We run small television studios and conference halls where one operator works several box cameras from another room. We need a remote pan-tilt camera head that stands on a tripod or hangs from a ceiling.

1. Carry a camera and lens of 4 kg in all, with a body up to 100 mm wide and high. Our usual body is 93 x 93 x 79 mm, with a zoom lens 84 mm across and 118 mm long.
2. Pan through 320 degrees and tilt through 215, both from 0.01 to 90 degrees a second, without visible jerks.
3. Be quiet enough to work near open microphones.
4. At zero pan and tilt, without camera and loose leads, stay within 330 mm high, 240 mm wide and 280 mm deep. Weigh no more than 4.5 kg.
5. Fit a 3/8-16 tripod screw, and a ceiling plate with four M6 bolts on a 100 mm circle. Take a safety wire.
6. Hold the camera by its 1/4-20 sockets. The operator balances it by hand with the camera in place, and removes it without tools. It must not slide out by mistake.
7. Run from 12 V DC, 100 W, on a four-pin XLR plug, and feed the camera over its network lead.
8. Bring the camera's HDMI picture to the base as 12G-SDI, with network and genlock beside it. Offer a lens motor socket on the head. No lead may limit the pan range.
9. Show a red on-air light to the front and to the rear.
10. Let us reach the base electronics without taking the axes apart.
11. Work in dry rooms.

We expect 150 a year. The maker is a small camera-equipment workshop: no moulds or dies are made for this product, and one fitter builds each head with hand tools.

---

**1. What the load asks of the axes**

The payload weighs 4 x 9.81 = 39 N, taken as 40 N, pulling down when the head stands and the other way when it hangs. I allow a balancing error of 20 mm, which gives 40 N x 0.020 m = 0.8 N m on tilt. Reaching 90 degrees a second (1.57 rad/s) in 0.25 s needs 6.3 rad/s². A tilt inertia of about 0.02 kg m² adds 0.13 N m. Pan carries no weight when level; about 0.04 kg m² asks 0.25 N m. One drive of 1.0 N m rated and 2.5 N m peak serves both axes, so the fitter learns one unit.

**2. Direct drive, because of the slowest speed**

A geared motor would be smaller, but 0.05 degrees of backlash takes 5 s to cross at 0.01 degrees a second, and gears make noise. I use a bought ring motor, 100 mm outside and 20 mm long, straight on the shaft. A 22-bit absolute ring encoder gives 360 / 4,194,304 = 0.000086 degrees a step, or about 116 steps a second at the slowest speed.

**3. One leaning arm**

A yoke with two arms is stiffer. Its second beam, bearing and covers would have to fit in the 0.4 kg that my mass estimate leaves, and they would close off the open side of the camera. One arm's beam hardly bends (decision 5); how far the whole arm sways is to be tested.

The tilt drive must sit outboard of a 100 mm body, so its mounting plane lies 75 mm from the pan axis. A vertical beam there would miss a turntable of 77 mm radius. The beam therefore leans outward 20 degrees from a foot inside the turntable. The tilt axis is 232 mm above the floor and 139 mm above the turntable. The lens axis is 51 mm from the cradle leg, which leaves a 100 mm body 1 mm.

**4. The drive unit**

- Two 6808 bearings (40 x 52 x 7 mm) sit 33.3 mm apart. On tilt the payload hangs 80.7 mm beyond the front one: the rear carries 40 x 80.7 / 33.3 = 97 N and the front 137 N. Their static rating is above 3 kN.
- A retainer clamps the front outer ring, so this bearing takes thrust both ways, standing or hanging. The rear ring floats under a wave spring: 136 N/mm x 1.2 mm = 163 N.
- The 7075 shaft has a 30 mm bore for the harness. A lock nut clamps both inner rings and the rotor hub, and carries the encoder ring 0.9 mm from its read head.
- Housing and cap are turned 6061. Stator seat, front bearing seat and cap register are bored in one chucking, because the motor's air gap is only 0.5 mm a side.

**5. Frame**

A hub plate, arm beam and tilt plate of milled 6061 carry the load; the shells carry none. At its weakest section the beam is a channel 40 mm wide and 22 mm deep, with a 3.5 mm web and 4 mm ribs. The payload's 3.5 N m over 900 mm³ gives 4 MPa. The beam bends about 0.02 degrees, so stiffness and room for cables set its size.

**6. Getting five leads past the pan axis**

Power, drive bus, network and two coaxial lines must pass. A slip ring would put sliding contacts in a 12G video line for a range below one turn. Leads twisted in the shaft would rub and wind up. Instead they rise in a fixed nylon tube inside the shaft and wind as an upright ribbon, like a clock spring, under the turntable cover. The ribbon is 11.7 mm wide in 12.2 mm of height. Between hard stops the head turns 325 degrees, or 0.9 turn. The tube ends 1 mm below the turning cover, so the thinnest lead, 1.8 mm, cannot slip over it.

**7. Balance and safe release**

- The camera plate is a 50 mm dovetail that slides 30 mm each way; its slot takes the camera 28 mm further back or 68 mm further forward. The cradle leg moves 20 mm up and 16 mm down on a 45 degree dovetail, held by a claw with two M4 hand screws.
- Socket screws in the claw would need a hexagon key, so long necks bring two knurled grips, 9 mm across, in front of the drum. At 0.2 N m by hand each screw pulls 0.2 / (0.2 x 0.004) = 250 N. Half of the 500 N reaches the leg, which puts 250 / sin 45° = 354 N square to each of its flanks. At a friction of 0.15 the two hold 106 N against 40 N. With the screws slack the leg can slide to its end, but a headed stop keeps it on the disc.
- A wing knob clamps the plate through three disc springs at 440 N. The jaw passes on half, 220 N, which on a 60 degree flank is 440 N square to the face. At a friction of 0.15 that flank alone holds 66 N against 40 N.
- A sprung plunger stops the plate at both ends until it is pulled.
- The sliding parts are black anodised.

**8. Power, signals and stops**

Each motor takes about 35 W at peak and the camera's network port up to 30 W. Lens motor, converter and lamps come on top, so the controller limits torque to hold the sum at 100 W. A converter behind the tilt drive turns HDMI into SDI. Hardened pins meet polyurethane buffers 2.5 degrees past each software limit.

**9. How each family is made**

- *Plates, beam and cradle parts:* milled 6061. Inside corners suit the cutter, mostly 5 mm in radius.
- *Drive parts:* turned, then milled or drilled. Tripod insert, clamp stud, hand screws and leg stop are stainless 303 for thread wear. The 6061 threads in jaw and tilt disc are softer; a wear test decides whether they need steel inserts.
- *Retainers and panels:* laser-cut 5052, 1.9 mm, flat.
- *Shells and covers:* PA12 printed from powder and painted, with walls of 2 to 3 mm. At 150 a year this gives the curved skins without a mould.
- *Harness tube and coil tray:* printed PA12, tumbled smooth for the leads.
- *Tally lenses:* printed in translucent PETG and polished.
- *Bought:* motors, bearings, encoders, springs, sockets, and the network and converter modules.

**10. Assembly and service**

1. Build both drives and run them on the bench.
2. Press the tripod insert into the bottom plate. Lay the harness, pass its plugs up the tube, and screw tube and clamp down.
3. Lower the pan drive over the tube and bolt it from below. Fit base shell and rear panel.
4. Screw hub plate and beam to the shaft. Wind the coil at mid-travel.
5. Add the tilt plate with its drive and boards, then the turntable cover.
6. Hold the arm shell 40 mm short of home, plug in lamp and lens leads, and slide it on. A notch in the drive's rim lets the lens socket's tail pass. Close the arm and side covers.
7. Fit tilt disc, cradle and claw, then the board tray from below.

That one fitter manages this with hand tools, above all sliding the magnetic rotors into their stators, has to be shown by a first build.

For service the board tray drops 50 mm on its cable loops while both axes stay assembled. The head must first come off its ceiling plate or tripod.

**11. Check against the brief**

1. *4 kg, 100 mm body:* met in size, with 1 mm beside the leg. Rated torque covers 1.0 / 40 N = 25 mm of imbalance; how warm the motors then get in their closed shells is to be tested.
2. *Travel:* pan met, with 325 - 2 x 2.5 = 320 degrees. With the usual camera near balance, body and lens clear the turntable through the whole tilt range. Tilt is missed for anything reaching beyond 139 mm from the axis. With the plate fully back and the leg as drawn, the plate's own corner reaches √(135² + 60.5²) = 148 mm. For such set-ups the operator sets narrower tilt limits in the controller after balancing. To keep the full range with the plate there, the tilt axis must rise 30 mm: 139 + 30 = 169 mm clears the corner and the usual camera's HDMI plug, which then reaches 157 mm, at 325.5 mm overall height and a little more mass. Arm, shells and leads have to be worked out anew for this: at 20 degrees the longer arm would end 30 x tan 20° = 11 mm further out. Whether longer set-ups must also tilt through 215 degrees is a question for the buyer. When the usual camera looks straight up, its HDMI plug ends 12 mm above the turntable, both as drawn and with the axis raised and the plate fully back (169 - 157 mm), so the lead's bend there is to be tested. *Speed and smoothness:* to be tested.
3. *Noise:* no gears or fan; to be tested.
4. *Size:* met, 295.5 x 210 x 242 mm including sockets as drawn, and 325.5 mm high with the tilt axis raised; the width with the brake in is still to be checked against 240 mm. *Mass:* the aim is 3.7 kg, while the parts add up to about 4.1 kg; both are below 4.5 kg, to be weighed again with the brake and the higher axis in.
5. *Mountings:* met, with a 3/8-16 insert, four M6 threads on the 100 mm circle and an 8 mm eye for the wire. The eye's hold in a fall has to be worked out.
6. *Balance and release:* met for sliding, height and removal. Missed for the slot's further 28 mm back and 68 mm forward, which need a hexagon key. The camera screws need folding finger rings; room for them in the plate's slot, 12 mm wide and 4 mm deep, has to be worked out. More than 38 mm forward, the cradle platform covers the front screw from below even with the plate fully back, so the platform needs an opening there. Clamp grip and the hold of the hand screws are to be tested.
7. *Supply:* met by limiting torque: network module and accessories take up to (3 + 1.4) A x 12 V = 53 W and leave the motors at most 47 W, so both axes cannot peak while the camera and accessories draw full power. The brake's coil must still be counted in.
8. *Signals:* all sockets are there; coil life and 12G picture quality are to be tested.
9. *On-air lights:* front met in place and size, 30 x 16 mm. The rear light lies on top of the box and shows an edge 30 mm wide and 5 mm high from directly behind; visibility of both is to be tested.
10. *Access:* met with the head off its ceiling plate or tripod.
11. *Dry rooms:* met by shields and overlapping lips; there are no rubbing seals.

There is no brake. Without power an unbalanced camera swings to its buffer, and can hit or trap a hand. I left the brake out to save mass and length, but careful balancing is no safeguard: plate and slot move 4 kg through 60 + 96 = 156 mm and the leg through 36 mm, so at the wrong ends it hangs √(156² + 36²) = 160 mm out of balance, or 40 N x 0.160 m = 6.4 N m. Tilt needs a spring-applied brake of at least 8.5 N m, a third more so that it also stops a swing, opened by hand for balancing and closing too when the load overcomes the motor's 2.5 N m. None is chosen yet; it has to fit in 30 mm of width, or 19 mm if the longer arm keeps its 20 degrees, and in what the higher axis leaves of the 0.4 kg. The model below still lacks this brake, the higher tilt axis and the finger rings with the platform's opening for them, and no head is released until all three are in.

design.py (build123d, millimetres) builds the pieces and their assembly, and ends with product, the parts list, where each made piece names the folder of its shop programs. Its other words: bodies: what moves as one, the first standing still; joins: how the copies of a body hold; joints: a tree, each at 0 in the pose drawn; after: joints that move first; holds_by: the pair that keeps a setting, or hand, or load; flexible: thin and springy; stops: copies that meet at the end of a range; cables: drawn only; order: each copy with the way it comes from, and how far; show: about six seconds of the product at work; comes_out: pulls right out; prop: only held or worked on; yearly: how many are made in a year; spec: the ratings, loads, sizes and flows of such a product; aside: pushed off its place meanwhile; drives: what moves each axis; tools: tool points with their payload; tolerances: datums, sizes and fits that matter, by piece. Part 1 of 3:

FILE: design.py
"""Single-arm, direct-drive pan-tilt head for a box camera."""

from functools import cache
from itertools import accumulate
from math import asin, copysign, cos, degrees, hypot, radians, sin, tan

from build123d import *


PAN_POSE, TILT_POSE = 13, 15
PAN_TRAVEL, TILT_TRAVEL = 320, 215
OVERRUN = 2.5  # from each software limit to its hard stop
TILT_HEIGHT = 232

# Base shell
BASE_R, BASE_REAR, BASE_REAR_WIDTH = 80, 151, 154
BASE_BOTTOM, BASE_DECK, BASE_TOP = 1, 58, 61.5
BASE_DRAFT, BASE_CORNER, COLLAR_R = 2.5, 5, 77.6
BASE_WALL, LIP_R, LIP_HEIGHT = 2.5, 73.5, 2.5
SHELL_SCREWS = [(x, side * y) for x, y in ((-65, 30), (47, 71), (140.5, 67.5)) for side in (1, -1)]

# Turntable, arm, drum and box; y is negative toward the drum
TABLE_R, TABLE_BOTTOM, TABLE_TOP, TABLE_BEVEL = 77, 62.5, 93, (12, 10)
ARM_LEAN, ARM_WIDTH, ARM_FACE, ARM_FOOT = 20, 80, 57, (-73, 66)
ARM_BEVEL, ARM_SIDE, ARM_NECK, ARM_SWEEP, ARM_BLEND, ARM_EDGE = 9, 23, -85, 40, 4, 3
DRUM_R, DRUM_INNER, DRUM_OUTER, DRUM_BEVEL, DRUM_EDGE = 63.5, -66, -130, (6.5, 4.5), 0.8
BOX_REACH, BOX_HEIGHT, BOX_OUTER, BOX_CORNER = 98, 111, -125, 4
SEAM, SEAM_Y, SEAM_FOOT, SEAM_TOP = 0.4, -57, 97, 188
COVER_CIRCLE, COVER_BORE = 80, 6.5
FITTINGS_Y = -99
TALLY_LENGTH, TALLY_WIDTH, FRONT_TALLY_R, REAR_TALLY_AT, REAR_TALLY_HEIGHT = 30, 16, 66.2, (86, -104), 5
PAD_ANGLE, PAD_R, PAD_SIZE, PAD_BLEND = 35, 68, (27, 20), 1
WALL, PLAY, BOSS_D, BOSS_FLOOR = 2, 0.25, 9, 2
ARM_SCREWS = [(side * 29, z) for z in (112, 146) for side in (1, -1)]
SIDE_COVER, SIDE_OPENING, SADDLE, SADDLE_PLAY = 3, 79, 3, 0.4
FRONT_LAMP_R, REAR_LAMP_DEPTH, LAMP_BOARD, LAMP_ROOM = 60.5, 1, (26, 12, 1), 3.2

# Drive unit, the same for both axes; z = 0 is the housing's mounting face, the output is at +z
STATOR_OD, STATOR_ID, STACK, STACK_TOP, END_TURN = 100, 82, 20, -11, 4
ROTOR_OD, ROTOR_ID, BOND = 81, 73, 0.06
BEARING_ID, BEARING_OD, BEARING_WIDTH, INNER_LAND, OUTER_LAND = 40, 52, 7, 43.4, 48.6  # bearing 6808
FRONT_BEARING, REAR_BEARING, SPRING_ROOM, SLIP = -6.2, -39.5, 2, 0.04
HOUSING_OD, HOUSING_LENGTH, FRONT_WALL, STATOR_STEP = 104, 40.5, 6, 97.6
RIM_OD, RIM_LENGTH, RIM_CIRCLE, RIM_THREAD, PILOT_D, PILOT_HEIGHT = 113, 10, 107, 6.5, 60, 2.3
NOTCH_WIDTH, NOTCH_FLOOR = 20, 53  # notch in the rim for the tail of the lens socket
RIM_ANGLES = (0, 80, 120, 180, 240, 300)  # one screw stands aside for the notch, and so keys the cap to the housing
MOUNT_CIRCLE, WINDOW_CIRCLE, WINDOW_D = 88, 82, 12
RETAINER_OD, RETAINER_THICK, RETAINER_CIRCLE = 73, 1.9, 65
CAP_BOSS_D, CAP_BOSS_TOP, CAP_INSIDE, CAP_BACK, CAP_END, CAP_LIP = 58, -33, -38, -43, -49, 47
FEET_ID, FEET_OD, FEET_GAP, FEET_SKEW = 72, 88, 34, 7
LEAD_CIRCLE, LEAD_D, LEAD_SLOT, GROMMET_BORE, GROMMET_LIP = 86, 10, 5.5, 7.6, (12, 0.8)
WAVES, WAVE_OD, WAVE_ID, WAVE_STRIP, WAVE_PRESS = 4, 51.6, 45.6, 0.6, 0.2  # 136 N/mm: 160 N and 1080 MPa when fitted
SHAFT_BORE, SHAFT_END, RELIEF_D, RELIEF_WIDTH, NUT_PITCH = 30, -50, 38.4, 2.5, 1  # thread M40 x 1
FLANGE_D, FLANGE_BOTTOM, FLANGE_TOP, FLANGE_CIRCLE, SPIGOT_D, SPIGOT_HEIGHT = 58, 3, 10, 50, 36, 2
KEY, KEY_LENGTH, KEY_DEPTH, KEYWAY_TO = 4, 14, 2.5, 21.8  # key DIN 6885 A
HUB_SLEEVE, HUB_RIM, HUB_WEB, HUB_COLLAR = 47, 69, 2, 75.5
NUT_D, NUT_FLANGE, NUT_NOSE, NUT_PILOT, CLOSE_FIT, SPANNER_CIRCLE, SPANNER_D = 46, 56, 3, 2, 0.02, 51, 3
RING_OD, RING_THICK, RING_BACK = 68, 1.5, -48.4  # air gap 0.9, within 0.5 to 1.05 at the limits of bearings and faces
HEAD_OD, HEAD_ID, HEAD_CIRCLE, HEAD_BOARD, HEAD_HEIGHT, HEAD_POCKET = 70, 50, 64, 1, 3, 4.4
FLANGE_GRIP, LEAD_IN, PRESS = 3, 0.5, 0.02  # holes for pressed pins are reamed PRESS under size

# Bottom plate, and the board tray that laps under its rear edge
SOLE_Z = 0.3  # the feet stand so far proud of the bottom plate, and give that much when it is bolted to a ceiling
FLOOR_Z, LEDGE_Z, PLATE_TOP, PAN_SEAT, CROSS_TOP, BOARD_Z = 3, 6, 13, 12, 8, 8
LEDGE, CROSS_LENGTH, CROSS_WIDTH, CUTTER_R = 3, 116, 22, 5
PLATE_REAR, TRAY_FRONT, TRAY_TOP, TRAY_GAP, POST_D = 52, 42, 4, 0.3, 7
BAR_SIZE, TONGUE_END, TONGUE_WIDTH, CHANNEL_END = (14, 80), 69, 38, 57
TRAY_SCREWS = [((TRAY_FRONT + PLATE_REAR) / 2, side * 30) for side in (1, -1)]
HANG_CIRCLE, CHANNEL_WIDTH, CHANNEL_START = 100, 21, 9.5  # four M6 for hanging
EYE_AT, EYE_D, EYE_ARM, EYE_UNDER, EYE_NICHE = (22, 66), 8, 18, 6, 19  # eye for a safety wire
INSERT_D, INSERT_FLANGE, INSERT_STEP, INSERT_RECESS, TRIPOD_D, TRIPOD_PITCH = 13, 16, 1.5, 0.2, 9.525, 25.4 / 16  # tripod socket 3/8-16 UNC to ISO 1222
PLATE_FEET = [(x, side * y) for x, y in ((-66, 17), (-20, 66)) for side in (1, -1)]
TRAY_FEET = [(112, side * 63) for side in (1, -1)]
FOOT_D, FOOT_HEIGHT, FOOT_SEAT, INSERT_SEAT, NUT_ROOM = 12, 2, 12.7, 16.5, 70
CLAMP_SIZE, CLAMP_SCREWS, CLAMP_EAR, CLAMP_BRIDGE, CLAMP_SQUEEZE = (8, 37, 6), 29, 2.5, 22.5, 0.1
HARNESS = {"bus": 1.8, "power": 2.8, "lan": 3.5, "sdi": 1.8, "genlock": 1.8}  # diameters of the leads, which lie side by side
BASE_CLAMP_X = 64

# The harness rises in a fixed tube through the pan shaft, and winds like a clock spring under the turntable cover
TUBE_D, TUBE_WALL, TUBE_FOOT, TUBE_MOUTH, TUBE_CIRCLE, TUBE_WINDOW = 28, 1.2, (56, 2.2), 1.5, 44, (105, 240)
TUBE_GAP = 1  # running gap between the fixed tube and the turntable cover, narrower than the thinnest lead
COIL_R, COIL_FLOOR, COIL_WALL, COIL_PILOT, COIL_PLAY, SPOUT_R, SPOUT_END = 35, 0.8, 1.6, (30.5, 3), 0.4, 12, -50

# Boards and panels
BOARD_THICK, BOARD_MARGIN, SPACER = 1.6, 4, 9
CONTROLLER_SIZE, CONTROLLER_AT = (80, 48), (94, -44)
DRIVER_SIZE, PAN_STACK_AT, TILT_STACK_X = (80, 36), (94, 44), 75
NETWORK_PLUGS = {"controller": (-22, -15), "uplink": (-6, -15), "camera": (6, -15), "power": (17, -15)}
CONVERTER_PLUGS = {"sdi": (-37, 5), "power": (37, -5)}
PANEL_THICK, PANEL_THREAD = 1.9, 7
BASE_PANEL_SIZE, BASE_PANEL_X, BASE_PANEL_Z, BASE_PANEL_SCREWS = (124, 42), 146.5, 34, (116, 34)
POWER_AT, NETWORK_AT, VIDEO_AT = (-38, 1), (-2, 3), [(26, 6), (46, 6)]
XLR_HOLE, XLR_SCREWS = 24, [(-9.5, 12), (9.5, -12)]  # D-size cut-out
RJ45_HOLE, RJ45_SCREWS, RJ45_MOUTH, RJ45_DEPTH = (17, 15), 23, (11.8, 7, 14), 17  # RJ45 to IEC 60603-7
BNC_HOLE, BNC_FLAT, BNC_THREAD, BNC_DEPTH = 9.7, 4, 9.525, 9  # BNC 3/8-32 UNEF in its D-shaped cut-out
MCX_MOUTH, MCX_BODY = (3.6, 4), (5, 8)  # MCX snap-on coaxial plug
SOCKET_THREAD, SOCKET_DEPTH, SOCKET_NUT, PAD_THICK = 12, 14, (14, 2.5), 6  # push-pull socket M12 x 1
BOX_WINDOW, BOX_PANEL_HEIGHT, BOX_PANEL_SCREWS = 98, 102, 40
GENLOCK_AT, CAMERA_LAN_AT = (-109, 30), (-109, -14)
HDMI_Z, HDMI_SIZE, HDMI_MOUTH, PLUG_GRIP = 0, (15, 6), (14, 4.5), 0.04  # HDMI type A

# Arm frame
HUB_THICK, HUB_R, EAR_D, HUB_TONGUE, PAN_PIN_ANGLE = 7, 31, 12, -71.5, 7.7
BUFFER_D, BUFFER_BORE, BUFFER_HEIGHT, STOP_SPACER = 10, 6.5, 8, (7, 4.3, 4)
BEAM_WIDTH, BEAM_OUTER, BEAM_INNER, BEAM_WEB, BEAM_CHANNEL = 40, 5.5, 29, 3.5, 19
BEAM_HEEL, BEAM_SHOULDER, BEAM_HEAD, BEAM_TOP = (-42, 9), 160, -87.5, 173
BEAM_RIB, BEAM_POCKET, FOOT_THREAD, TAB_THREAD = 4, (104, 136), 11, 7.5
BEAM_HOLES, FOOT_HOLES, TAB_HOLES, TAB_BOTTOM = 29.5, (-65, -56, -47), (150, 159, 168), 144  # screw, dowel, screw
TILT_PLATE_THICK, TILT_PLATE_R, WING_HEIGHT, WING_WINDOW, MODULE_RELIEF = 6, 51, 84, (26, 56), 1
STOP_R, STOP_PIN, STOP_PIN_LENGTH, STOP_PIN_PROUD = 35.5, 5, 16, 7
GROOVE_WIDTH, GROOVE_DEPTH, BUMPER_WIDTH, BUMPER_LENGTH = 6.4, 4, 6, 16
DOWEL_D, DOWEL_DEPTH, DOWEL_SLOT = 3, 6, 4

# Cradle; x = z = 0 on the tilt axis, the lens looks to -x
DISC_D, DISC_THICK, DISC_RAIL, RAIL_LENGTH, RAIL_RISE, DISC_BEVEL = 82, 8, 4, 52, 3, 2
CRADLE_WIDTH, CRADLE_BOTTOM, PLATFORM_TOP, LEG_BEVEL = 56, -66, -53, 1.5
LEG_THICK, PLATFORM_END = 9, 35
LEG_TOP, LEG_CORNER, LEG_WINDOW, REBATE, PLATFORM_SCREWS, PLATFORM_THREAD = 42, 6, (13, 76), 1, 44, 10
LEG_TRAVEL, LEG_STOP, LEG_FLANK, FLANK_END, FLANK_R = (-16, 20), (14, 20), 4, 56, 9  # the leg's flanks are a dovetail of 45 degrees
CLAW_THICK, CLAW_GAP, CLAW_LIP, CLAW_SCREWS, CLAW_SCREW_Z, CLAW_THREAD = 7, 0.6, 0.7, 40, 4.6, 10.5
CLAW_SHANK, CLAW_NECK, CLAW_GRIP = 16, (7, 30), (9, 14)  # hand screws; the grips begin in front of the drum and clear its face by 1.1
LEG_STOP_SHANK, LEG_SHOULDER, LEG_STOP_HEAD, LEG_LEDGE = 6, (7, 4.2), (10, 3), 4
CAMERA_Y, PLATE_BOTTOM, PLATE_THICK, PLATE_FRONT, PLATE_CORNER = 3, -60.5, 9, -45, 6.5
DOVETAIL, DOVETAIL_LAND, DOVETAIL_ANGLE = 50, 0.6, 60  # 50 mm camera plate
PLATE_LENGTH, FLANK_RISE, DOVETAIL_PLAY = 150, 7, 0.2
CAMERA_SCREWS, CAMERA_THREAD, CAMERA_NECK, CAMERA_SLOT = (42, 68), 6.35, 4.6, (-26, 96)  # 1/4-20 UNC
HEAD_SLOT, NECK_SLOT, THREAD_SLOT = (12, 4), 5, (6.8, 2.5)
BALANCE_TRAVEL, SAFETY_AT, SAFETY_NOTCH = (-30, 30), (16, -58.8), (6, 3.5)
PLUNGER_D, PLUNGER_THREAD, PLUNGER_TAPPED, PLUNGER_HEX, PLUNGER_PIN, PLUNGER_KNOB, PLUNGER_STROKE = 6, 5.5, 8, (8, 4), (3, 10.2), (10, 9), 4
KNOB_AT, KNOB_HUB, KNOB_WING, KNOB_THICK, KNOB_HEIGHT, COLLAR = (1, -32), 11, 27, 6, 11.5, (10, 5.5)
DISC_SPRING, DISC_SPRING_FITTED, DISC_SPRINGS = (12, 6.2, 0.6), 0.75, 3
JAW_LENGTH, JAW_BACK, JAW_HEEL, JAW_GAP, STUD_THREAD, STUD_TAIL = 24, -46.5, 2, 0.5, 13, (6, 9)
STUD_D, STUD_RELIEF, STUD_RELIEF_D = 6, (1.5, 3.5), 4.6

# Payload
CAMERA_SIZE, CAMERA_DEPTH, CAMERA_FRONT, LENS_D, LENS_LENGTH, GLASS_D = 93, 79, 16, 84, 118, 50
CAMERA_SOCKETS = {"hdmi": (-22, 8), "genlock": (0, 20), "lan": (6, -22)}

# ISO metric screws: pitch, clearance hole, counterbore, countersink
PITCH = {2: 0.4, 3: 0.5, 4: 0.7, 6: 1, CAMERA_THREAD: 25.4 / 20}
CLEAR = {2: 2.4, 3: 3.4, 4: 4.5, 6: 6.6}
BORE_D, BORE_DEPTH = 7.6, 4.2
SINK = {3: 6.8, 4: 9.1}
INSERT_HOLE, INSERT_LENGTH = 4, 5

PAN_FACE = PAN_SEAT - CAP_END
HUB_BOTTOM = PAN_FACE + FLANGE_TOP
HUB_TOP = HUB_BOTTOM + HUB_THICK
TILT_FACE = DRUM_INNER - SIDE_COVER - TILT_PLATE_THICK
DISC_BACK = TILT_FACE + FLANGE_TOP
LEG_BACK = DISC_BACK + DISC_THICK
LEG_FACE = LEG_BACK + LEG_THICK
BOX_PANEL_X = BOX_REACH - WALL - PLAY - PANEL_THICK
STACK_BOTTOM = STACK_TOP - STACK
HUB_BACK = STACK_BOTTOM - 1
RELIEF_TOP = REAR_BEARING - NUT_PILOT
COIL_BOTTOM, COIL_TOP = HUB_TOP + COIL_FLOOR, TABLE_TOP - WALL
RIBBON_WIDTH, RIBBON_THICK = sum(HARNESS.values()), max(HARNESS.values())
LANES = {name: edge - (d + RIBBON_WIDTH) / 2 for (name, d), edge in zip(HARNESS.items(), accumulate(HARNESS.values()))}
SPRING_STACK = DISC_SPRINGS * DISC_SPRING_FITTED
LENS_Z = PLATE_BOTTOM + PLATE_THICK + CAMERA_SIZE / 2
DRIVE_CLOCK = 90 - FEET_SKEW
NOTCH_ANGLE = 180 - PAD_ANGLE - DRIVE_CLOCK
BUMPER_ANGLE = TILT_TRAVEL / 2 + OVERRUN + degrees(asin(STOP_PIN / 2 / STOP_R))
BUMPER_ARC = degrees(BUMPER_LENGTH / STOP_R)
UP = (Align.CENTER, Align.CENTER, Align.MIN)
DOWN = (Align.CENTER, Align.CENTER, Align.MAX)


def polar(r, angle):
    return r * cos(radians(angle)), r * sin(radians(angle))


def circle_of(diameter, count, start=0):
    return [polar(diameter / 2, start + k * 360 / count) for k in range(count)]


def corners(width, height, centre=(0, 0)):
    return [(centre[0] + i * width / 2, centre[1] + j * height / 2) for i, j in ((-1, -1), (1, -1), (1, 1), (-1, 1))]


def board_holes(size, centre=(0, 0)):
    return corners(size[0] - 2 * BOARD_MARGIN, size[1] - 2 * BOARD_MARGIN, centre)


def level(points, z):
    return [(x, y, z) for x, y in points]


def from_below(points, z):
    return [Location((x, y, z), (180, 0, 0)) for x, y in points]


def arm_y(z, depth=0):
    """The arm's outer face at height z, or a line that lies depth inboard of it."""
    return ARM_FOOT[0] + depth - (z - ARM_FOOT[1]) * tan(radians(ARM_LEAN))


def arm_z(y, depth=0):
    return ARM_FOOT[1] + (ARM_FOOT[0] + depth - y) / tan(radians(ARM_LEAN))


def at_corners(sketch, *points):
    return [sketch.vertices().sort_by_distance((x, y, 0))[0] for x, y in points]


def blind_hole(d, depth):
    Cylinder(d / 2, depth, align=DOWN, mode=Mode.SUBTRACT)


def tapped_hole(d, depth):
    blind_hole(d, depth)
    blind_hole(d - PITCH[d], depth + 3 * PITCH[d])


def dowel_hole():
    blind_hole(DOWEL_D + SLIP / 2, DOWEL_DEPTH)
    blind_hole(DOWEL_D - 0.2, DOWEL_DEPTH + 0.6)


def sunk_hole(d, depth):
    CounterSinkHole(CLEAR[d] / 2, SINK[d] / 2, depth, counter_sink_angle=90)


def pilot_bore(d, depth):
    CounterSinkHole(d / 2, d / 2 + LEAD_IN, depth, counter_sink_angle=90)


def half_section(outline, lead_ins=(), size=LEAD_IN):
    """The sketch of a turned piece from (diameter, z) corners, chamfered at those whose index is in lead_ins."""
    points = [(d / 2, z) for d, z in outline]
    with BuildSketch() as section:
        Polygon(*points, align=None)
        if lead_ins:
            chamfer(at_corners(section, *[points[k] for k in lead_ins]), size)
    face = Plane.XZ * section.sketch.face()
    return face if face.normal_at().Y < 0 else -face


MOUNT_HOLES = circle_of(MOUNT_CIRCLE, 6, 30)
RETAINER_HOLES = circle_of(RETAINER_CIRCLE, 6, 30)
RIM_HOLES = [polar(RIM_CIRCLE / 2, angle) for angle in RIM_ANGLES]
FLANGE_HOLES = circle_of(FLANGE_CIRCLE, 6, 30)
FLANGE_DOWEL = (FLANGE_CIRCLE / 2, 0)
FEET_M3 = circle_of(COVER_CIRCLE, 4, 45 + FEET_SKEW)
FEET_M4 = circle_of(COVER_CIRCLE, 4, 45 - FEET_SKEW)
HEAD_HOLES = circle_of(HEAD_CIRCLE, 3, 90)
COVER_HOLES = circle_of(COVER_CIRCLE, 4, 45)
TILT_MOUNT_HOLES = circle_of(MOUNT_CIRCLE, 6, 30 + DRIVE_CLOCK)
SIDE_SCREWS = [polar(TILT_PLATE_R - 5, DRIVE_CLOCK + a) for a in (60, 120, 180)] + [(TILT_STACK_X, s * (DRIVER_SIZE[0] / 2 - BOARD_MARGIN)) for s in (1, -1)]
PAN_PINS = [polar(MOUNT_CIRCLE / 2, 180 + side * PAN_PIN_ANGLE) for side in (1, -1)]
FOOT_SCREWS = [(side * BEAM_HOLES / 2, y) for y in FOOT_HOLES[::2] for side in (1, -1)]
FOOT_DOWELS = [(side * BEAM_HOLES / 2, FOOT_HOLES[1]) for side in (1, -1)]
TAB_SCREWS = [(side * BEAM_HOLES / 2, TILT_HEIGHT - z) for z in TAB_HOLES[::2] for side in (1, -1)]
TAB_DOWELS = [(side * BEAM_HOLES / 2, TILT_HEIGHT - TAB_HOLES[1]) for side in (1, -1)]
TUBE_HOLES = circle_of(TUBE_CIRCLE, 4, -45)[:3]
CLAW_HOLES = [(side * CLAW_SCREWS / 2, CLAW_SCREW_Z) for side in (1, -1)]
BASE_CLAMP_HOLES = [(BASE_CLAMP_X, side * CLAMP_SCREWS / 2) for side in (1, -1)]
BASE_BOARD_HOLES = board_holes(CONTROLLER_SIZE, CONTROLLER_AT) + board_holes(DRIVER_SIZE, PAN_STACK_AT)
TILT_BOARD_HOLES = board_holes(DRIVER_SIZE[::-1], (TILT_STACK_X, 0))
PLATFORM_HOLES = [(side * PLATFORM_SCREWS / 2, (CRADLE_BOTTOM + PLATFORM_TOP) / 2) for side in (1, -1)]

# Faces that carry fittings, each with its z pointing outward
FRONT_LAMP_SEAT = Plane((-FRONT_LAMP_R, FITTINGS_Y, TILT_HEIGHT), (0, 0, 1), (-1, 0, 0))
REAR_LAMP_SEAT = Plane((*REAR_TALLY_AT, TILT_HEIGHT + BOX_HEIGHT / 2 - REAR_LAMP_DEPTH), (0, 1, 0), (0, 0, 1))
PAD_AXIS = Vector(-cos(radians(PAD_ANGLE)), 0, -sin(radians(PAD_ANGLE)))
PAD_FACE = Plane(Vector(0, FITTINGS_Y, TILT_HEIGHT) + PAD_AXIS * PAD_R, PAD_AXIS.cross(Vector(0, 1, 0)), PAD_AXIS)
BASE_PANEL_SEAT = Plane((BASE_PANEL_X, 0, BASE_PANEL_Z), (0, 1, 0), (1, 0, 0))
BOX_PANEL_SEAT = Plane((BOX_PANEL_X, 0, TILT_HEIGHT), (0, 1, 0), (1, 0, 0))
HDMI_AT = (TILT_FACE - BOARD_THICK - HDMI_SIZE[1] / 2, HDMI_Z)
BOX_PANEL_HOLES = [(TILT_FACE + TILT_PLATE_THICK / 2, side * BOX_PANEL_SCREWS) for side in (1, -1)]


# ---------------------------------------------------------------- shells


def base_outline(inset):
    """The D of the base at its lower edge."""
    r, half = BASE_R - inset, BASE_REAR_WIDTH / 2 - inset
    turn = degrees(asin((BASE_R - BASE_REAR_WIDTH / 2) / BASE_REAR))
    with BuildSketch() as outline:
        with BuildLine():
            nose = CenterArc((0, 0), r, 90 - turn, 180 + 2 * turn)
            Polyline(nose @ 1, (BASE_REAR - inset, -half), (BASE_REAR - inset, half), nose @ 0)
        make_face()
        fillet(outline.vertices().group_by(Axis.X)[-1], max(BASE_CORNER - inset, 2))
    return outline.sketch


@cache
def base_body(wall):
    with BuildPart() as body:
        draft = (BASE_TOP - BASE_BOTTOM) * tan(radians(BASE_DRAFT))
        loft([Pos(0, 0, BASE_BOTTOM) * base_outline(wall), Pos(0, 0, BASE_TOP) * base_outline(wall + draft)], ruled=True)
        if wall:
            split(bisect_by=Plane.XY.offset(BASE_DECK - wall), keep=Keep.BOTTOM)
        else:
            with BuildSketch(Plane.XZ) as deck:
                with Locations((COLLAR_R, BASE_DECK)):
                    Rectangle(BASE_REAR, 10, align=Align.MIN)
                fillet(at_corners(deck, (COLLAR_R, BASE_DECK)), BASE_TOP - BASE_DECK - 0.2)
            revolve(mode=Mode.SUBTRACT)
            fillet([e for e in body.edges().filter_by_position(Axis.Z, BASE_DECK - 0.01, BASE_DECK + 0.01) if e.geom_type != GeomType.CIRCLE or e.radius < COLLAR_R / 2], 1)
    return body.part


def eye_way():
    """From the eye of the safety wire out through the side of the base."""
    with BuildSketch() as way_out:
        with Locations((EYE_AT[0], (EYE_AT[1] + BASE_R + EYE_D) / 2)):
            SlotCenterToCenter(BASE_R + EYE_D - EYE_AT[1], EYE_D, rotation=90)
    return way_out.sketch


def make_base_shell():
    with BuildPart() as shell:
        add(base_body(0))
        with Locations((0, 0, BASE_TOP)):
            Cylinder(LIP_R, LIP_HEIGHT, align=UP)  # labyrinth lip
            Hole(LIP_R - WALL, 2 * BASE_WALL + LIP_HEIGHT)
        add(base_body(BASE_WALL), mode=Mode.SUBTRACT)
        with BuildPart():  # screw bosses and the frame behind the panel
            with Locations(*level(SHELL_SCREWS, LEDGE_Z)):
                Cylinder(BOSS_D / 2 + 2, 12, align=UP)
            with BuildSketch(BASE_PANEL_SEAT.offset(-INSERT_LENGTH - 2)):
                RectangleRounded(BASE_PANEL_SIZE[0] + 5, BASE_PANEL_SIZE[1] + 5, 5)
            extrude(amount=12)
            with Locations((EYE_AT[0], EYE_AT[1] - EYE_D / 2 - WALL, PLATE_TOP + PLAY)):  # hood over the eye
                Box(EYE_D + 2 * WALL, BASE_R, EYE_NICHE + WALL - PLATE_TOP, align=(Align.CENTER, Align.MIN, Align.MIN))
            add(base_body(1), mode=Mode.INTERSECT)
        extrude(eye_way(), EYE_NICHE, mode=Mode.SUBTRACT)
        with BuildSketch(BASE_PANEL_SEAT):
            RectangleRounded(BASE_PANEL_SIZE[0] + 2 * PLAY, BASE_PANEL_SIZE[1] + 2 * PLAY, 3)
        extrude(amount=10, mode=Mode.SUBTRACT)
        with BuildSketch(BASE_PANEL_SEAT):
            Rectangle(BASE_PANEL_SIZE[0] - 5, BASE_PANEL_SIZE[1] - 5)
            with Locations(*corners(*BASE_PANEL_SCREWS)):
                Circle(BOSS_D / 2, mode=Mode.SUBTRACT)
        extrude(amount=-10, mode=Mode.SUBTRACT)
        with Locations(*from_below(SHELL_SCREWS, LEDGE_Z), *[BASE_PANEL_SEAT * Pos(p) for p in corners(*BASE_PANEL_SCREWS)]):
            blind_hole(INSERT_HOLE, INSERT_LENGTH + 2.5)
    return shell.part


def arm_profile(depth, upright, low, high, radius):
    """Side view of all that lies outboard of a line which leans with the arm and then sweeps upright."""
    bend = (upright, arm_z(upright, depth))
    with BuildSketch() as profile:
        Polygon((arm_y(low, depth), low), bend, (upright, high), (2 * DRUM_OUTER, high), (2 * DRUM_OUTER, low), align=None)
        fillet(at_corners(profile, bend), radius)
    return profile.sketch


@cache
def arm_body(wall):
    low, high = TABLE_BOTTOM - 7, TILT_HEIGHT - 35
    half, face, skin = ARM_WIDTH / 2 - wall, ARM_FACE / 2 - wall / 3, wall / cos(radians(ARM_LEAN))
    lean = Vector(0, -sin(radians(ARM_LEAN)), cos(radians(ARM_LEAN)))
    with BuildPart() as arm:
        with BuildSketch(Plane.XY.offset(low)) as section:
            with Locations((0, arm_y(low))):
                Polygon((-face, skin), (face, skin), (half, ARM_BEVEL + wall / 2), (half, 60), (-half, 60), (-half, ARM_BEVEL + wall / 2), align=None)
            if not wall:
                fillet(section.vertices().group_by(Axis.Y)[0], ARM_EDGE)
        extrude(amount=(high - low) / lean.Z, dir=lean)
        for side in (1, -1):
            edge = arm_profile(ARM_SIDE - 1.5 * wall, ARM_NECK - 1.5 * wall, low - 5, high + 5, ARM_SWEEP + 1.5 * wall)
            extrude(Plane.YZ.offset(side * ARM_WIDTH / 2) * edge, 130, dir=(-side * (ARM_BEVEL - 1), ARM_BEVEL, 0), mode=Mode.INTERSECT)
        inner = arm_profile(ARM_SIDE + ARM_BEVEL - skin, DRUM_INNER - wall, low - 5, high + 5, ARM_SWEEP)
        extrude(Plane.YZ * inner, ARM_WIDTH, both=True, mode=Mode.INTERSECT)
    return arm.part


@cache
def table_body(wall):
    with BuildPart() as table:
        with BuildSketch(Plane.XZ) as section:
            rim = (TABLE_R - wall, TABLE_TOP - TABLE_BEVEL[1] - wall / 2)
            crown = (TABLE_R - TABLE_BEVEL[0] - wall / 3, TABLE_TOP - wall)
            Polygon((0, TABLE_BOTTOM - 12), (rim[0], TABLE_BOTTOM - 12), rim, crown, (0, crown[1]), align=None)
            fillet(at_corners(section, rim, crown), 2)
        revolve()
    return table.part


@cache
def drum_body(wall):
    """Drum and box about the tilt axis; the room inside is open toward the camera."""
    r, inner, outer = DRUM_R - wall, -DRUM_INNER - wall, -DRUM_OUTER - wall
    side = Plane.XZ.shift_origin((0, 0, TILT_HEIGHT))
    with BuildPart() as drum:
        with BuildSketch(Plane.XZ) as section:
            rim, crown = (r, outer - DRUM_BEVEL[1] + wall / 3), (r - DRUM_BEVEL[0] + wall / 2, outer)
            Polygon((0, inner), (r, inner), rim, crown, (0, outer), align=None)
            fillet(at_corners(section, rim, crown), 1.5)
            if not wall:
                fillet(at_corners(section, (r, inner)), DRUM_EDGE)
        revolve()
        with BuildPart() as box:
            with BuildSketch(Plane.XY.offset(inner)):
                RectangleRounded(BOX_REACH - wall, BOX_HEIGHT - 2 * wall, BOX_CORNER - wall, align=(Align.MIN, Align.CENTER))
            extrude(amount=-BOX_OUTER - wall - inner)
            fillet(box.edges().group_by(Axis.Z)[-1], 1)
    return side.location * drum.part


@cache
def head_body():
    with BuildPart() as head:
        add([table_body(0), arm_body(0)])
        fillet([e for e in head.edges() if max(b.distance_to(e @ 0.5) for b in (table_body(0), arm_body(0))) < 0.001], ARM_BLEND)
        split(bisect_by=Plane.XY.offset(TABLE_BOTTOM), keep=Keep.TOP)
        add(drum_body(0))
    return head.part


@cache
def head_skin():
    with BuildPart() as skin:
        add(head_body())
        add([table_body(WALL), arm_body(WALL)], mode=Mode.SUBTRACT)
        with BuildPart(mode=Mode.SUBTRACT):
            add(drum_body(WALL))
            with Locations((0, DRUM_INNER, SEAM_TOP)):
                Box(ARM_WIDTH, 2 * WALL, SEAM_TOP, align=DOWN, mode=Mode.SUBTRACT)
    return skin.part


def cover_region(gap):
    """The share of the skin that belongs to the turntable cover and the arm cover."""
    foot, neck = (SEAM_Y + gap, arm_z(SEAM_Y, ARM_SIDE - 1)), (ARM_NECK - 1 + gap, arm_z(ARM_NECK, ARM_SIDE))
    with BuildPart() as region:
        with BuildSketch(Plane.YZ) as side:
            Polygon((foot[0], 0), (2 * TABLE_R, 0), (2 * TABLE_R, SEAM_TOP - gap), (neck[0], SEAM_TOP - gap), neck, foot, align=None)
            fillet(at_corners(side, neck), ARM_SWEEP)
        extrude(amount=2 * TABLE_R, both=True)
        with Locations((ARM_WIDTH / 2 + 1 - gap, 0, TILT_HEIGHT)):
            Box(BOX_REACH, -4 * DRUM_OUTER, BOX_HEIGHT + 20, align=(Align.MIN, Align.CENTER, Align.CENTER), mode=Mode.SUBTRACT)
    return region.part


ARM_JOINTS = [Plane((x, arm_y(z, ARM_SIDE - 2), z), (1, 0, 0), (0, 1, 0)) for x, z in ARM_SCREWS]
DRUM_SEAT = Plane((0, TILT_FACE + CAP_END, TILT_HEIGHT), (1, 0, 0), (0, -1, 0))


def make_arm_shell():
    with BuildPart() as shell:
        add(head_skin())
        add(cover_region(-SEAM / 2), mode=Mode.SUBTRACT)
        with BuildPart():  # saddles round the beam, bosses, pilot ring and lamp seats
            for z in sorted({z for _, z in ARM_SCREWS}):
                with BuildSketch(Plane.XY.offset(z)):
                    with Locations((0, arm_y(z, ARM_SIDE - 4))):
                        Rectangle(ARM_WIDTH, ARM_SIDE, align=(Align.CENTER, Align.MAX))
                    with Locations((0, arm_y(z + SADDLE / 2, BEAM_OUTER) - SADDLE_PLAY)):
                        Rectangle(BEAM_WIDTH + 2 * SADDLE_PLAY, ARM_SIDE, align=(Align.CENTER, Align.MIN), mode=Mode.SUBTRACT)
                extrude(amount=SADDLE / 2, both=True)
            with Locations(*ARM_JOINTS):
                Cylinder(BOSS_D / 2, ARM_SIDE + 3, align=DOWN)
            add(arm_body(WALL / 2), mode=Mode.INTERSECT)
        with BuildSketch(DRUM_SEAT):
            with Locations(*COVER_HOLES):
                Circle(COVER_BORE / 2 + WALL)
        extrude(amount=5)
        with BuildSketch(DRUM_SEAT.offset(-1.5)):
            Circle(FEET_OD / 2 + PLAY + WALL)
            Circle(FEET_OD / 2 + PLAY, mode=Mode.SUBTRACT)
        extrude(amount=6.5)
        with BuildPart():
            for seat in (FRONT_LAMP_SEAT, REAR_LAMP_SEAT):
                with BuildSketch(seat.offset(-WALL)):
                    SlotOverall(TALLY_LENGTH + 2 * WALL, TALLY_WIDTH + 2 * WALL)
                extrude(amount=3 * WALL)
            add(drum_body(WALL / 2), mode=Mode.INTERSECT)
        with Locations(*[(BOX_PANEL_X - PLAY, BOX_OUTER + 1, TILT_HEIGHT + side * (BOX_HEIGHT / 2 - 3.5)) for side in (1, -1)]):
            Box(WALL, 22, 5, align=(Align.MAX, Align.MIN, Align.CENTER))  # rails behind the panel
        with BuildPart() as pad:
            with BuildSketch(PAD_FACE):
                RectangleRounded(*PAD_SIZE, 5)
            extrude(amount=-8)
            fillet(pad.faces().sort_by(Axis(PAD_FACE.origin, PAD_AXIS))[-1].edges(), 1.2)
            add(drum_body(WALL / 2), mode=Mode.SUBTRACT)
        fillet([e for e in shell.edges(Select.LAST) if all(abs(hypot(p.X, p.Z - TILT_HEIGHT) - DRUM_R) < 0.01 and pad.part.distance_to(p) < 0.01 for p in (e @ 0, e @ 0.5, e @ 1))], PAD_BLEND)
        with Locations(PAD_FACE.offset(-PAD_THICK / 2)):  # boss that traps the socket's nut
            Cylinder(PAD_SIZE[1] / 2 - 0.5, PAD_THICK / 2 + SOCKET_NUT[1], align=DOWN)
        with BuildSketch(PAD_FACE.offset(-PAD_THICK)):
            RegularPolygon((SOCKET_NUT[0] + PLAY) / 2, 6, major_radius=False)
        extrude(amount=-SOCKET_NUT[1], mode=Mode.SUBTRACT)
        with Locations(PAD_FACE):
            blind_hole(SOCKET_THREAD + 0.4, PAD_THICK)
        for seat in (FRONT_LAMP_SEAT, REAR_LAMP_SEAT):
            with BuildSketch(seat):
                SlotOverall(TALLY_LENGTH + PLAY, TALLY_WIDTH + PLAY)
            extrude(amount=6, mode=Mode.SUBTRACT)
            with BuildSketch(seat):
                SlotOverall(20, 7)
            extrude(amount=-WALL, mode=Mode.SUBTRACT)
        with Locations((BOX_REACH, DRUM_INNER, TILT_HEIGHT)):
            Box(2 * WALL + 1, 2 * (DRUM_INNER - BOX_OUTER - 5), BOX_WINDOW, mode=Mode.SUBTRACT)  # opening for the panel
        with Locations(*[DRUM_SEAT.offset(DRUM_SEAT.origin.Y - DRUM_OUTER) * Pos(p) for p in COVER_HOLES]):
            CounterBoreHole(CLEAR[3] / 2, COVER_BORE / 2, DRUM_SEAT.origin.Y - DRUM_OUTER - BOSS_FLOOR, 7)
        with Locations(*ARM_JOINTS):
            blind_hole(INSERT_HOLE, INSERT_LENGTH + 2.5)
    return shell.part


def make_turntable_cover():
    with BuildPart() as cover:
        add(head_skin())
        add(cover_region(SEAM / 2), mode=Mode.INTERSECT)
        split(bisect_by=Plane.XY.offset(SEAM_FOOT - SEAM / 2), keep=Keep.BOTTOM)
        with Locations(*level(COVER_HOLES, COIL_BOTTOM)):
            Cylinder(COVER_BORE / 2 + WALL, TABLE_TOP - COIL_BOTTOM - 1, align=UP)
        with Locations(*level(COVER_HOLES, TABLE_TOP)):
            CounterBoreHole(CLEAR[3] / 2, COVER_BORE / 2, TABLE_TOP - COIL_BOTTOM - BOSS_FLOOR, TABLE_TOP - COIL_BOTTOM)
    return cover.part


def make_arm_cover():
    """Closes the cable channel toward the camera."""
    with BuildPart() as cover:
        add(head_skin())
        add(cover_region(SEAM / 2), mode=Mode.INTERSECT)
        split(bisect_by=Plane.XY.offset(SEAM_FOOT + SEAM / 2), keep=Keep.TOP)
        with BuildPart():
            with Locations(*ARM_JOINTS):
                Cylinder(COVER_BORE / 2 + 1.5, ARM_SIDE, align=UP)
            add(arm_body(WALL / 2), mode=Mode.INTERSECT)
        with Locations(*[joint.offset(20) for joint in ARM_JOINTS]):
            CounterBoreHole(CLEAR[3] / 2, COVER_BORE / 2, 20 - BOSS_FLOOR - 1, 20)
    return cover.part


def make_side_cover():
    """Closes drum and box toward the camera; x to the rear, y downward."""
    inset = WALL + PLAY
    with BuildPart() as cover:
        with BuildSketch():
            Circle(DRUM_R - inset)
            RectangleRounded(BOX_REACH - inset, BOX_HEIGHT - 2 * inset, BOX_CORNER - WALL, align=(Align.MIN, Align.CENTER))
            Rectangle(BOX_REACH, BOX_WINDOW - 2 * PLAY, align=(Align.MIN, Align.CENTER))
            with Locations((ARM_WIDTH / 2 + 1 + PLAY, TILT_HEIGHT - SEAM_TOP - PLAY)):
                Rectangle(2 * DRUM_R, DRUM_R, align=(Align.MAX, Align.MIN), mode=Mode.SUBTRACT)
            Circle(SIDE_OPENING / 2, mode=Mode.SUBTRACT)
        extrude(amount=SIDE_COVER)
        with Locations(*level(SIDE_SCREWS, SIDE_COVER)):
            sunk_hole(3, SIDE_COVER)
    return cover.part


def lamp_room():
    """Its sloping wall prints without support, and holds the rim of the lamp board down."""
    wall = LAMP_BOARD[2] + 0.05 - PLAY
    with BuildPart() as room:
        with BuildSketch():
            SlotOverall(LAMP_BOARD[0] + 2 * PLAY, LAMP_BOARD[1] + 2 * PLAY)
        extrude(amount=wall)
        extrude(room.faces().sort_by(Axis.Z)[-1], LAMP_ROOM - wall, taper=45)
    return room.part


def make_front_tally_lens():
    with BuildPart() as lens:
        with BuildSketch():
            SlotOverall(TALLY_LENGTH, TALLY_WIDTH)
        extrude(amount=8)
        with Locations(Location((0, 0, -FRONT_LAMP_R), (90, 0, 0))):
            Cylinder(FRONT_TALLY_R, 2 * TALLY_WIDTH, rotation=(0, 0, -90), mode=Mode.INTERSECT)
        fillet(lens.faces().sort_by(Axis.Z)[-1].edges(), 0.8)
        with Locations(Location((0, 0, -FRONT_LAMP_R), (90, 0, 0))):
            with PolarLocations(FRONT_TALLY_R + 0.5, 7, 81, 21):
                Cylinder(0.8, 2 * TALLY_WIDTH, mode=Mode.SUBTRACT)
        add(lamp_room(), mode=Mode.SUBTRACT)
    return lens.part


def make_rear_tally_lens():
    with BuildPart() as lens:
        with BuildSketch():
            SlotOverall(TALLY_LENGTH, TALLY_WIDTH)
        extrude(amount=REAR_LAMP_DEPTH + REAR_TALLY_HEIGHT)
        fillet(lens.edges().group_by(Axis.Z)[-1], 2)
        add(lamp_room(), mode=Mode.SUBTRACT)
    return lens.part


# ---------------------------------------------------------------- drive unit


def rim_notch():
    """The tail of the lens socket passes through it as the arm shell slides over the tilt drive."""
    with BuildSketch() as notch:
        with PolarLocations(NOTCH_FLOOR, 1, NOTCH_ANGLE):
            RectangleRounded(NOTCH_WIDTH, NOTCH_WIDTH, CUTTER_R, align=(Align.MIN, Align.CENTER))
    return notch.sketch


def make_drive_housing():
    seat_floor, end = FRONT_BEARING + BEARING_WIDTH, -HOUSING_LENGTH
    with BuildPart() as housing:
        outline = [(OUTER_LAND, PILOT_HEIGHT), (PILOT_D - SLIP, PILOT_HEIGHT), (PILOT_D - SLIP, 0), (HOUSING_OD, 0), (HOUSING_OD, end + RIM_LENGTH),
                   (RIM_OD, end + RIM_LENGTH), (RIM_OD, end), (STATOR_OD + BOND, end), (STATOR_OD + BOND, STACK_TOP), (STATOR_STEP, STACK_TOP),
                   (STATOR_STEP, -FRONT_WALL), (BEARING_OD, -FRONT_WALL), (BEARING_OD, seat_floor), (OUTER_LAND, seat_floor)]
        revolve(half_section(outline, (1, 3, 5, 6, 7, 11)))
        with Locations(*MOUNT_HOLES):
            blind_hole(4, FRONT_WALL)
        with Locations(*RETAINER_HOLES):
            blind_hole(3, FRONT_WALL)
        with Locations(*circle_of(WINDOW_CIRCLE, 6)):
            blind_hole(WINDOW_D, FRONT_WALL)
        with Locations(*from_below(RIM_HOLES, end)):
            tapped_hole(3, RIM_THREAD)
        extrude(Pos(0, 0, end) * rim_notch(), RIM_LENGTH, mode=Mode.SUBTRACT)
    return housing.part


def lead_slot():
    """Lets the motor's leads in from the side, with their plugs on."""
    with BuildSketch() as slot:
        with Locations((0, -LEAD_CIRCLE / 2)):
            Rectangle(LEAD_SLOT, RIM_OD - LEAD_CIRCLE, align=(Align.CENTER, Align.MAX))
    return slot.sketch


def make_drive_cap():
    floor, spigot = REAR_BEARING - SPRING_ROOM, STATOR_OD + BOND - SLIP
    with BuildPart() as cap:
        outline = [(BEARING_OD, CAP_BOSS_TOP), (CAP_BOSS_D, CAP_BOSS_TOP), (CAP_BOSS_D, CAP_INSIDE), (spigot, CAP_INSIDE), (spigot, -HOUSING_LENGTH),
                   (RIM_OD, -HOUSING_LENGTH), (RIM_OD, CAP_BACK), (FEET_OD - SLIP, CAP_BACK), (FEET_OD - SLIP, CAP_END), (FEET_ID, CAP_END), (FEET_ID, CAP_BACK),
                   (CAP_LIP, CAP_BACK), (CAP_LIP, floor), (BEARING_OD, floor)]
        revolve(half_section(outline, (0, 1, 3, 8)))
        with BuildSketch(Plane.XY.offset(CAP_BACK)):
            Rectangle(RIM_OD, FEET_GAP)
            Rectangle(FEET_GAP, RIM_OD)
        extrude(amount=CAP_END - CAP_BACK, mode=Mode.SUBTRACT)
        for holes, d in ((RIM_HOLES, CLEAR[3]), (FEET_M3, 3), (FEET_M4, 4), (HEAD_HOLES, 2), (circle_of(LEAD_CIRCLE, 4), LEAD_D)):
            with Locations(*level(holes, CAP_INSIDE)):
                Hole(d / 2, CAP_INSIDE - CAP_END)
        for cut in (lead_slot(), rim_notch()):
            extrude(Pos(0, 0, CAP_BACK) * cut, CAP_INSIDE - CAP_BACK, mode=Mode.SUBTRACT)
    return cap.part


def keyway():
    with BuildSketch(Plane.YZ.offset(BEARING_ID / 2 - KEY_DEPTH)) as slot:
        with Locations((0, STACK_TOP - STACK / 2)):
            SlotOverall(KEY_LENGTH + 0.2, KEY, rotation=90)
    return slot.sketch


def make_drive_shaft():
    shoulder, relief, top = FRONT_BEARING + BEARING_WIDTH, RELIEF_TOP, FLANGE_TOP + SPIGOT_HEIGHT
    with BuildPart() as shaft:
        outline = [(SHAFT_BORE, top), (SPIGOT_D - SLIP, top), (SPIGOT_D - SLIP, FLANGE_TOP), (FLANGE_D, FLANGE_TOP), (FLANGE_D, FLANGE_BOTTOM),
                   (INNER_LAND, FLANGE_BOTTOM), (INNER_LAND, shoulder), (BEARING_ID, shoulder), (BEARING_ID, relief), (RELIEF_D, relief),
                   (RELIEF_D, relief - RELIEF_WIDTH), (BEARING_ID, relief - RELIEF_WIDTH), (BEARING_ID, SHAFT_END), (SHAFT_BORE, SHAFT_END)]
        revolve(half_section(outline, (0, 1, 3, 4, 12, 13), 0.8))
        with Locations(*level(FLANGE_HOLES, FLANGE_TOP)):
            blind_hole(4, FLANGE_TOP - FLANGE_BOTTOM)
        with Locations((*FLANGE_DOWEL, FLANGE_TOP)):
            blind_hole(DOWEL_D - PRESS, FLANGE_TOP - FLANGE_BOTTOM)
        extrude(keyway(), KEY, mode=Mode.SUBTRACT)
    return shaft.part


def make_rotor_hub():
    rear, back = REAR_BEARING + BEARING_WIDTH, HUB_BACK
    with BuildPart() as hub:
        outline = [(BEARING_ID + SLIP, FRONT_BEARING), (INNER_LAND, FRONT_BEARING), (INNER_LAND, STACK_TOP), (ROTOR_ID - BOND, STACK_TOP), (ROTOR_ID - BOND, STACK_BOTTOM),
                   (HUB_COLLAR, STACK_BOTTOM), (HUB_COLLAR, back), (INNER_LAND, back), (INNER_LAND, rear), (BEARING_ID + SLIP, rear)]
        revolve(half_section(outline, (0, 3)))
        with BuildSketch(Plane.XY.offset(STACK_TOP)):
            Circle(HUB_RIM / 2)
            Circle(HUB_SLEEVE / 2, mode=Mode.SUBTRACT)
        extrude(amount=back + HUB_WEB - STACK_TOP, mode=Mode.SUBTRACT)
        with BuildSketch():
            Rectangle(KEYWAY_TO, KEY, align=(Align.MIN, Align.CENTER))
        extrude(amount=rear, mode=Mode.SUBTRACT)
    return hub.part


def make_lock_nut():
    """Its plain nose is centred on the shaft's journal, so that the encoder ring runs true. It is set to 15 N m by a spanner with four pegs 1.5 long."""
    nose, pilot, seat = REAR_BEARING - NUT_NOSE, BEARING_ID + CLOSE_FIT, NUT_D - CLOSE_FIT
    with BuildPart() as nut:
        outline = [(pilot, REAR_BEARING), (INNER_LAND, REAR_BEARING), (INNER_LAND, nose), (seat, nose), (seat, RING_BACK),
                   (NUT_FLANGE, RING_BACK), (NUT_FLANGE, SHAFT_END), (BEARING_ID, SHAFT_END), (BEARING_ID, nose), (pilot, nose)]
        revolve(half_section(outline, (0, 3), 0.4))
        with Locations(*level(circle_of(SPANNER_CIRCLE, 4), RING_BACK)):
            Hole(SPANNER_D / 2)
    return nut.part

def make_bearing_retainer():
    with BuildPart() as retainer:
        with BuildSketch():
            Circle(RETAINER_OD / 2)
            Circle(OUTER_LAND / 2, mode=Mode.SUBTRACT)
            with Locations(*RETAINER_HOLES):
                Circle(CLEAR[3] / 2, mode=Mode.SUBTRACT)
        extrude(amount=RETAINER_THICK)
    return retainer.part


def make_ring(outside, inside, height):
    with BuildPart() as ring:
        revolve(half_section([(inside, 0), (outside, 0), (outside, height), (inside, height)]))
    return ring.part


def make_wave_spring():
    rise = (SPRING_ROOM + WAVE_PRESS - WAVE_STRIP) / 2
    rims = [Spline(*[(*polar(d / 2, a), rise * (1 + cos(radians(WAVES * a)))) for a in range(0, 360, 15)], periodic=True) for d in (WAVE_ID, WAVE_OD)]
    with BuildPart() as spring:
        add(Solid.extrude(Face.make_surface_from_curves(*[rim.edge() for rim in rims]), (0, 0, WAVE_STRIP)))
    return spring.part


def make_grommet():
    (lip, thick), wall = GROMMET_LIP, CAP_INSIDE - CAP_BACK
    return make_turned((GROMMET_BORE, -thick), (lip, -thick), (lip, 0), (LEAD_D, 0), (LEAD_D, wall), (lip, wall), (lip, wall + thick), (GROMMET_BORE, wall + thick))


def make_stator():
    turns, bore = STATOR_STEP - 1.2, STATOR_ID + 1.5
    with BuildPart() as stator:
        outline = [(STATOR_ID, 0), (bore, 0), (bore, -END_TURN), (turns, -END_TURN), (turns, 0), (STATOR_OD, 0), (STATOR_OD, STACK),
                   (turns, STACK), (turns, STACK + END_TURN), (bore, STACK + END_TURN), (bore, STACK), (STATOR_ID, STACK)]
        revolve(half_section(outline, (2, 3, 8, 9), 1.2))
    return stator.part


def make_inner_ring():
    with BuildPart() as ring:
        revolve(half_section([(BEARING_ID, 0), (INNER_LAND + 0.2, 0), (INNER_LAND + 0.2, BEARING_WIDTH), (BEARING_ID, BEARING_WIDTH)], (0, 3), 0.3))
    return ring.part


def make_outer_ring():
    shield, land, w = INNER_LAND + 0.5, OUTER_LAND - 0.2, BEARING_WIDTH
    with BuildPart() as ring:
        revolve(half_section([(shield, 0.3), (land, 0.3), (land, 0), (BEARING_OD, 0), (BEARING_OD, w), (land, w), (land, w - 0.3), (shield, w - 0.3)], (3, 4), 0.3))
    return ring.part


def make_key():
    with BuildPart() as key:
        with BuildSketch(Plane.YZ):
            SlotOverall(KEY_LENGTH, KEY, rotation=90)
        extrude(amount=KEY)
    return key.part


def make_read_head():
    """Seated at z = 0, it faces -z and reads the ring all round, which cancels what runout is left."""
    with BuildPart() as head:
        Cylinder(HEAD_OD / 2, HEAD_HEIGHT, align=DOWN)
        Hole(HEAD_ID / 2)
        with Locations(*from_below(HEAD_HOLES, -HEAD_HEIGHT)):
            CounterBoreHole(CLEAR[2] / 2, HEAD_POCKET / 2, HEAD_HEIGHT - HEAD_BOARD)
    return head.part


# ---------------------------------------------------------------- base


def tongue(gap=0):
    """The part of the bottom plate that reaches back between the boards and carries the cable clamp."""
    with BuildSketch() as outline:
        RectangleRounded(TONGUE_END + gap, TONGUE_WIDTH + 2 * gap, CUTTER_R + gap, align=(Align.MIN, Align.CENTER))
    return outline.sketch


def cable_channel(end):
    with BuildSketch() as channel:
        with Locations((CHANNEL_START, 0)):
            RectangleRounded(end - CHANNEL_START, CHANNEL_WIDTH, CUTTER_R, align=(Align.MIN, Align.CENTER))
    return channel.sketch


def bottom_outline():
    with BuildSketch() as outline:
        add(base_outline(BASE_WALL + 0.5))
        split(bisect_by=Plane.YZ.offset(PLATE_REAR), keep=Keep.BOTTOM)
        add(tongue())
        fillet(at_corners(outline, *[(PLATE_REAR, side * TONGUE_WIDTH / 2) for side in (1, -1)]), 3.5)
    return outline.sketch


def bottom_pocket():
    """What is milled down to the floor of the bottom plate."""
    with BuildSketch() as pocket:
        add(base_outline(BASE_WALL + 0.5 + LEDGE))
        split(bisect_by=Plane.YZ.offset(PLATE_REAR - BAR_SIZE[0]), keep=Keep.BOTTOM)
        with Locations(*SHELL_SCREWS[:2]):
            Circle(BOSS_D / 2 + 2, mode=Mode.SUBTRACT)
        with Locations((EYE_AT[0], CROSS_WIDTH)):
            Rectangle(BASE_R, BASE_R, align=Align.MIN, mode=Mode.SUBTRACT)
        add(bottom_cross(), mode=Mode.SUBTRACT)
        add(cable_channel(CHANNEL_END))
        offset(amount=-CUTTER_R + 0.1)
        offset(amount=CUTTER_R - 0.1)
    return pocket.sketch


def bottom_cross():
    """Four arms under the pan drive, one more to the eye of the safety wire, and the bar over the lap."""
    with BuildSketch() as cross:
        for angle in (45, -45):
            SlotOverall(CROSS_LENGTH, CROSS_WIDTH, rotation=angle)
        root = Vector(polar(HANG_CIRCLE / 2 - 4, 45))
        SlotCenterPoint((root + Vector(EYE_AT)) / 2, EYE_AT, EYE_ARM)
        with Locations((PLATE_REAR, 0)):
            RectangleRounded(*BAR_SIZE, 2, align=(Align.MAX, Align.CENTER))
        Rectangle(PLATE_REAR, 2 * CROSS_WIDTH, align=(Align.MIN, Align.CENTER))
        offset(amount=CUTTER_R)
        offset(amount=-CUTTER_R)
        add(cable_channel(CROSS_LENGTH), mode=Mode.SUBTRACT)
    return cross.sketch


def clamp_seat():
    with BuildSketch() as seat:
        add(bottom_outline())
        split(bisect_by=Plane.YZ.offset(PLATE_REAR), keep=Keep.TOP)
        add(cable_channel(CHANNEL_END), mode=Mode.SUBTRACT)
    return seat.sketch


def lap_rebate():
    with BuildSketch() as rebate:
        for side, align in ((1, Align.MIN), (-1, Align.MAX)):
            with Locations((TRAY_FRONT - TRAY_GAP, side * TONGUE_WIDTH / 2)):
                RectangleRounded(BASE_R, BASE_R, CUTTER_R, align=(Align.MIN, align))
    return rebate.sketch


def make_bottom_plate():
    with BuildPart() as plate:
        extrude(Pos(0, 0, SOLE_Z) * bottom_outline(), LEDGE_Z - SOLE_Z)
        extrude(Pos(0, 0, FLOOR_Z) * bottom_pocket(), LEDGE_Z, mode=Mode.SUBTRACT)
        extrude(Pos(0, 0, LEDGE_Z) * bottom_cross(), PLATE_TOP - LEDGE_Z)
        extrude(Pos(0, 0, LEDGE_Z) * clamp_seat(), BOARD_Z - LEDGE_Z)
        extrude(lap_rebate(), TRAY_TOP, mode=Mode.SUBTRACT)
        extrude(eye_way(), EYE_UNDER, mode=Mode.SUBTRACT)
        with Locations(EYE_AT):
            Hole(EYE_D / 2)
        with Locations((0, 0, PLATE_TOP)):
            blind_hole(FEET_OD, PLATE_TOP - PAN_SEAT)
            blind_hole(NUT_ROOM, PLATE_TOP - CROSS_TOP)
        with Locations((0, 0, CROSS_TOP)):
            CounterBoreHole(INSERT_D / 2, INSERT_SEAT / 2, INSERT_STEP)
        with Locations(*circle_of(HANG_CIRCLE, 4, 45)):
            Hole(6 / 2)
        with Locations(*TRAY_SCREWS, *BASE_CLAMP_HOLES, *TUBE_HOLES):
            Hole(3 / 2)
        with Locations(*SHELL_SCREWS[2:4]):
            Hole(CLEAR[3] / 2)
        with Locations(*from_below(FEET_M4, SOLE_Z)):
            CounterBoreHole(CLEAR[4] / 2, BORE_D / 2, BORE_DEPTH)
        with Locations(*from_below(SHELL_SCREWS[:2], SOLE_Z)):
            sunk_hole(3, LEDGE_Z)
        with Locations(*from_below(PLATE_FEET, SOLE_Z)):
            blind_hole(FOOT_SEAT, FOOT_HEIGHT - SOLE_Z)
    return plate.part


def tray_outline():
    with BuildSketch() as outline:
        add(base_outline(BASE_WALL + 0.5))
        split(bisect_by=Plane.YZ.offset(TRAY_FRONT), keep=Keep.TOP)
        add(tongue(TRAY_GAP), mode=Mode.SUBTRACT)
        fillet(at_corners(outline, *[(TRAY_FRONT, side * TONGUE_WIDTH / 2) for side in (1, -1)]), CUTTER_R)
    return outline.sketch


def tray_posts():
    with BuildSketch() as posts:
        with Locations(*BASE_BOARD_HOLES):
            Circle(POST_D / 2)
    return posts.sketch


def tray_pads():
    """Under the shell's rear bosses, each joined to the nearest post."""
    with BuildSketch() as pads:
        for screw in map(Vector, SHELL_SCREWS[4:]):
            post = min(map(Vector, BASE_BOARD_HOLES), key=lambda p: (p - screw).length)
            SlotCenterPoint((screw + post) / 2, post, BOSS_D)
    return pads.sketch


def make_board_tray():
    """Drops out from below with all boards of the base, while the head stays together."""
    with BuildPart() as tray:
        extrude(Pos(0, 0, BASE_BOTTOM) * tray_outline(), TRAY_TOP - BASE_BOTTOM)
        extrude(Pos(0, 0, TRAY_TOP) * tray_pads(), LEDGE_Z - TRAY_TOP)
        extrude(Pos(0, 0, TRAY_TOP) * tray_posts(), BOARD_Z - TRAY_TOP)
        with Locations(*BASE_BOARD_HOLES):
            Hole(3 / 2)
        with Locations(*from_below(SHELL_SCREWS[2:] + TRAY_SCREWS, BASE_BOTTOM)):
            sunk_hole(3, LEDGE_Z)
        with Locations(*from_below(TRAY_FEET, BASE_BOTTOM)):
            blind_hole(FOOT_SEAT, FOOT_HEIGHT - BASE_BOTTOM)
    return tray.part


def make_tripod_insert():
    top, body = CROSS_TOP - SOLE_Z, INSERT_D + 0.04
    with BuildPart() as insert:
        outline = [(TRIPOD_D, INSERT_RECESS), (body, INSERT_RECESS), (body, top - INSERT_STEP), (INSERT_FLANGE, top - INSERT_STEP), (INSERT_FLANGE, top), (TRIPOD_D, top)]
        revolve(half_section(outline, (1,)))
    return insert.part
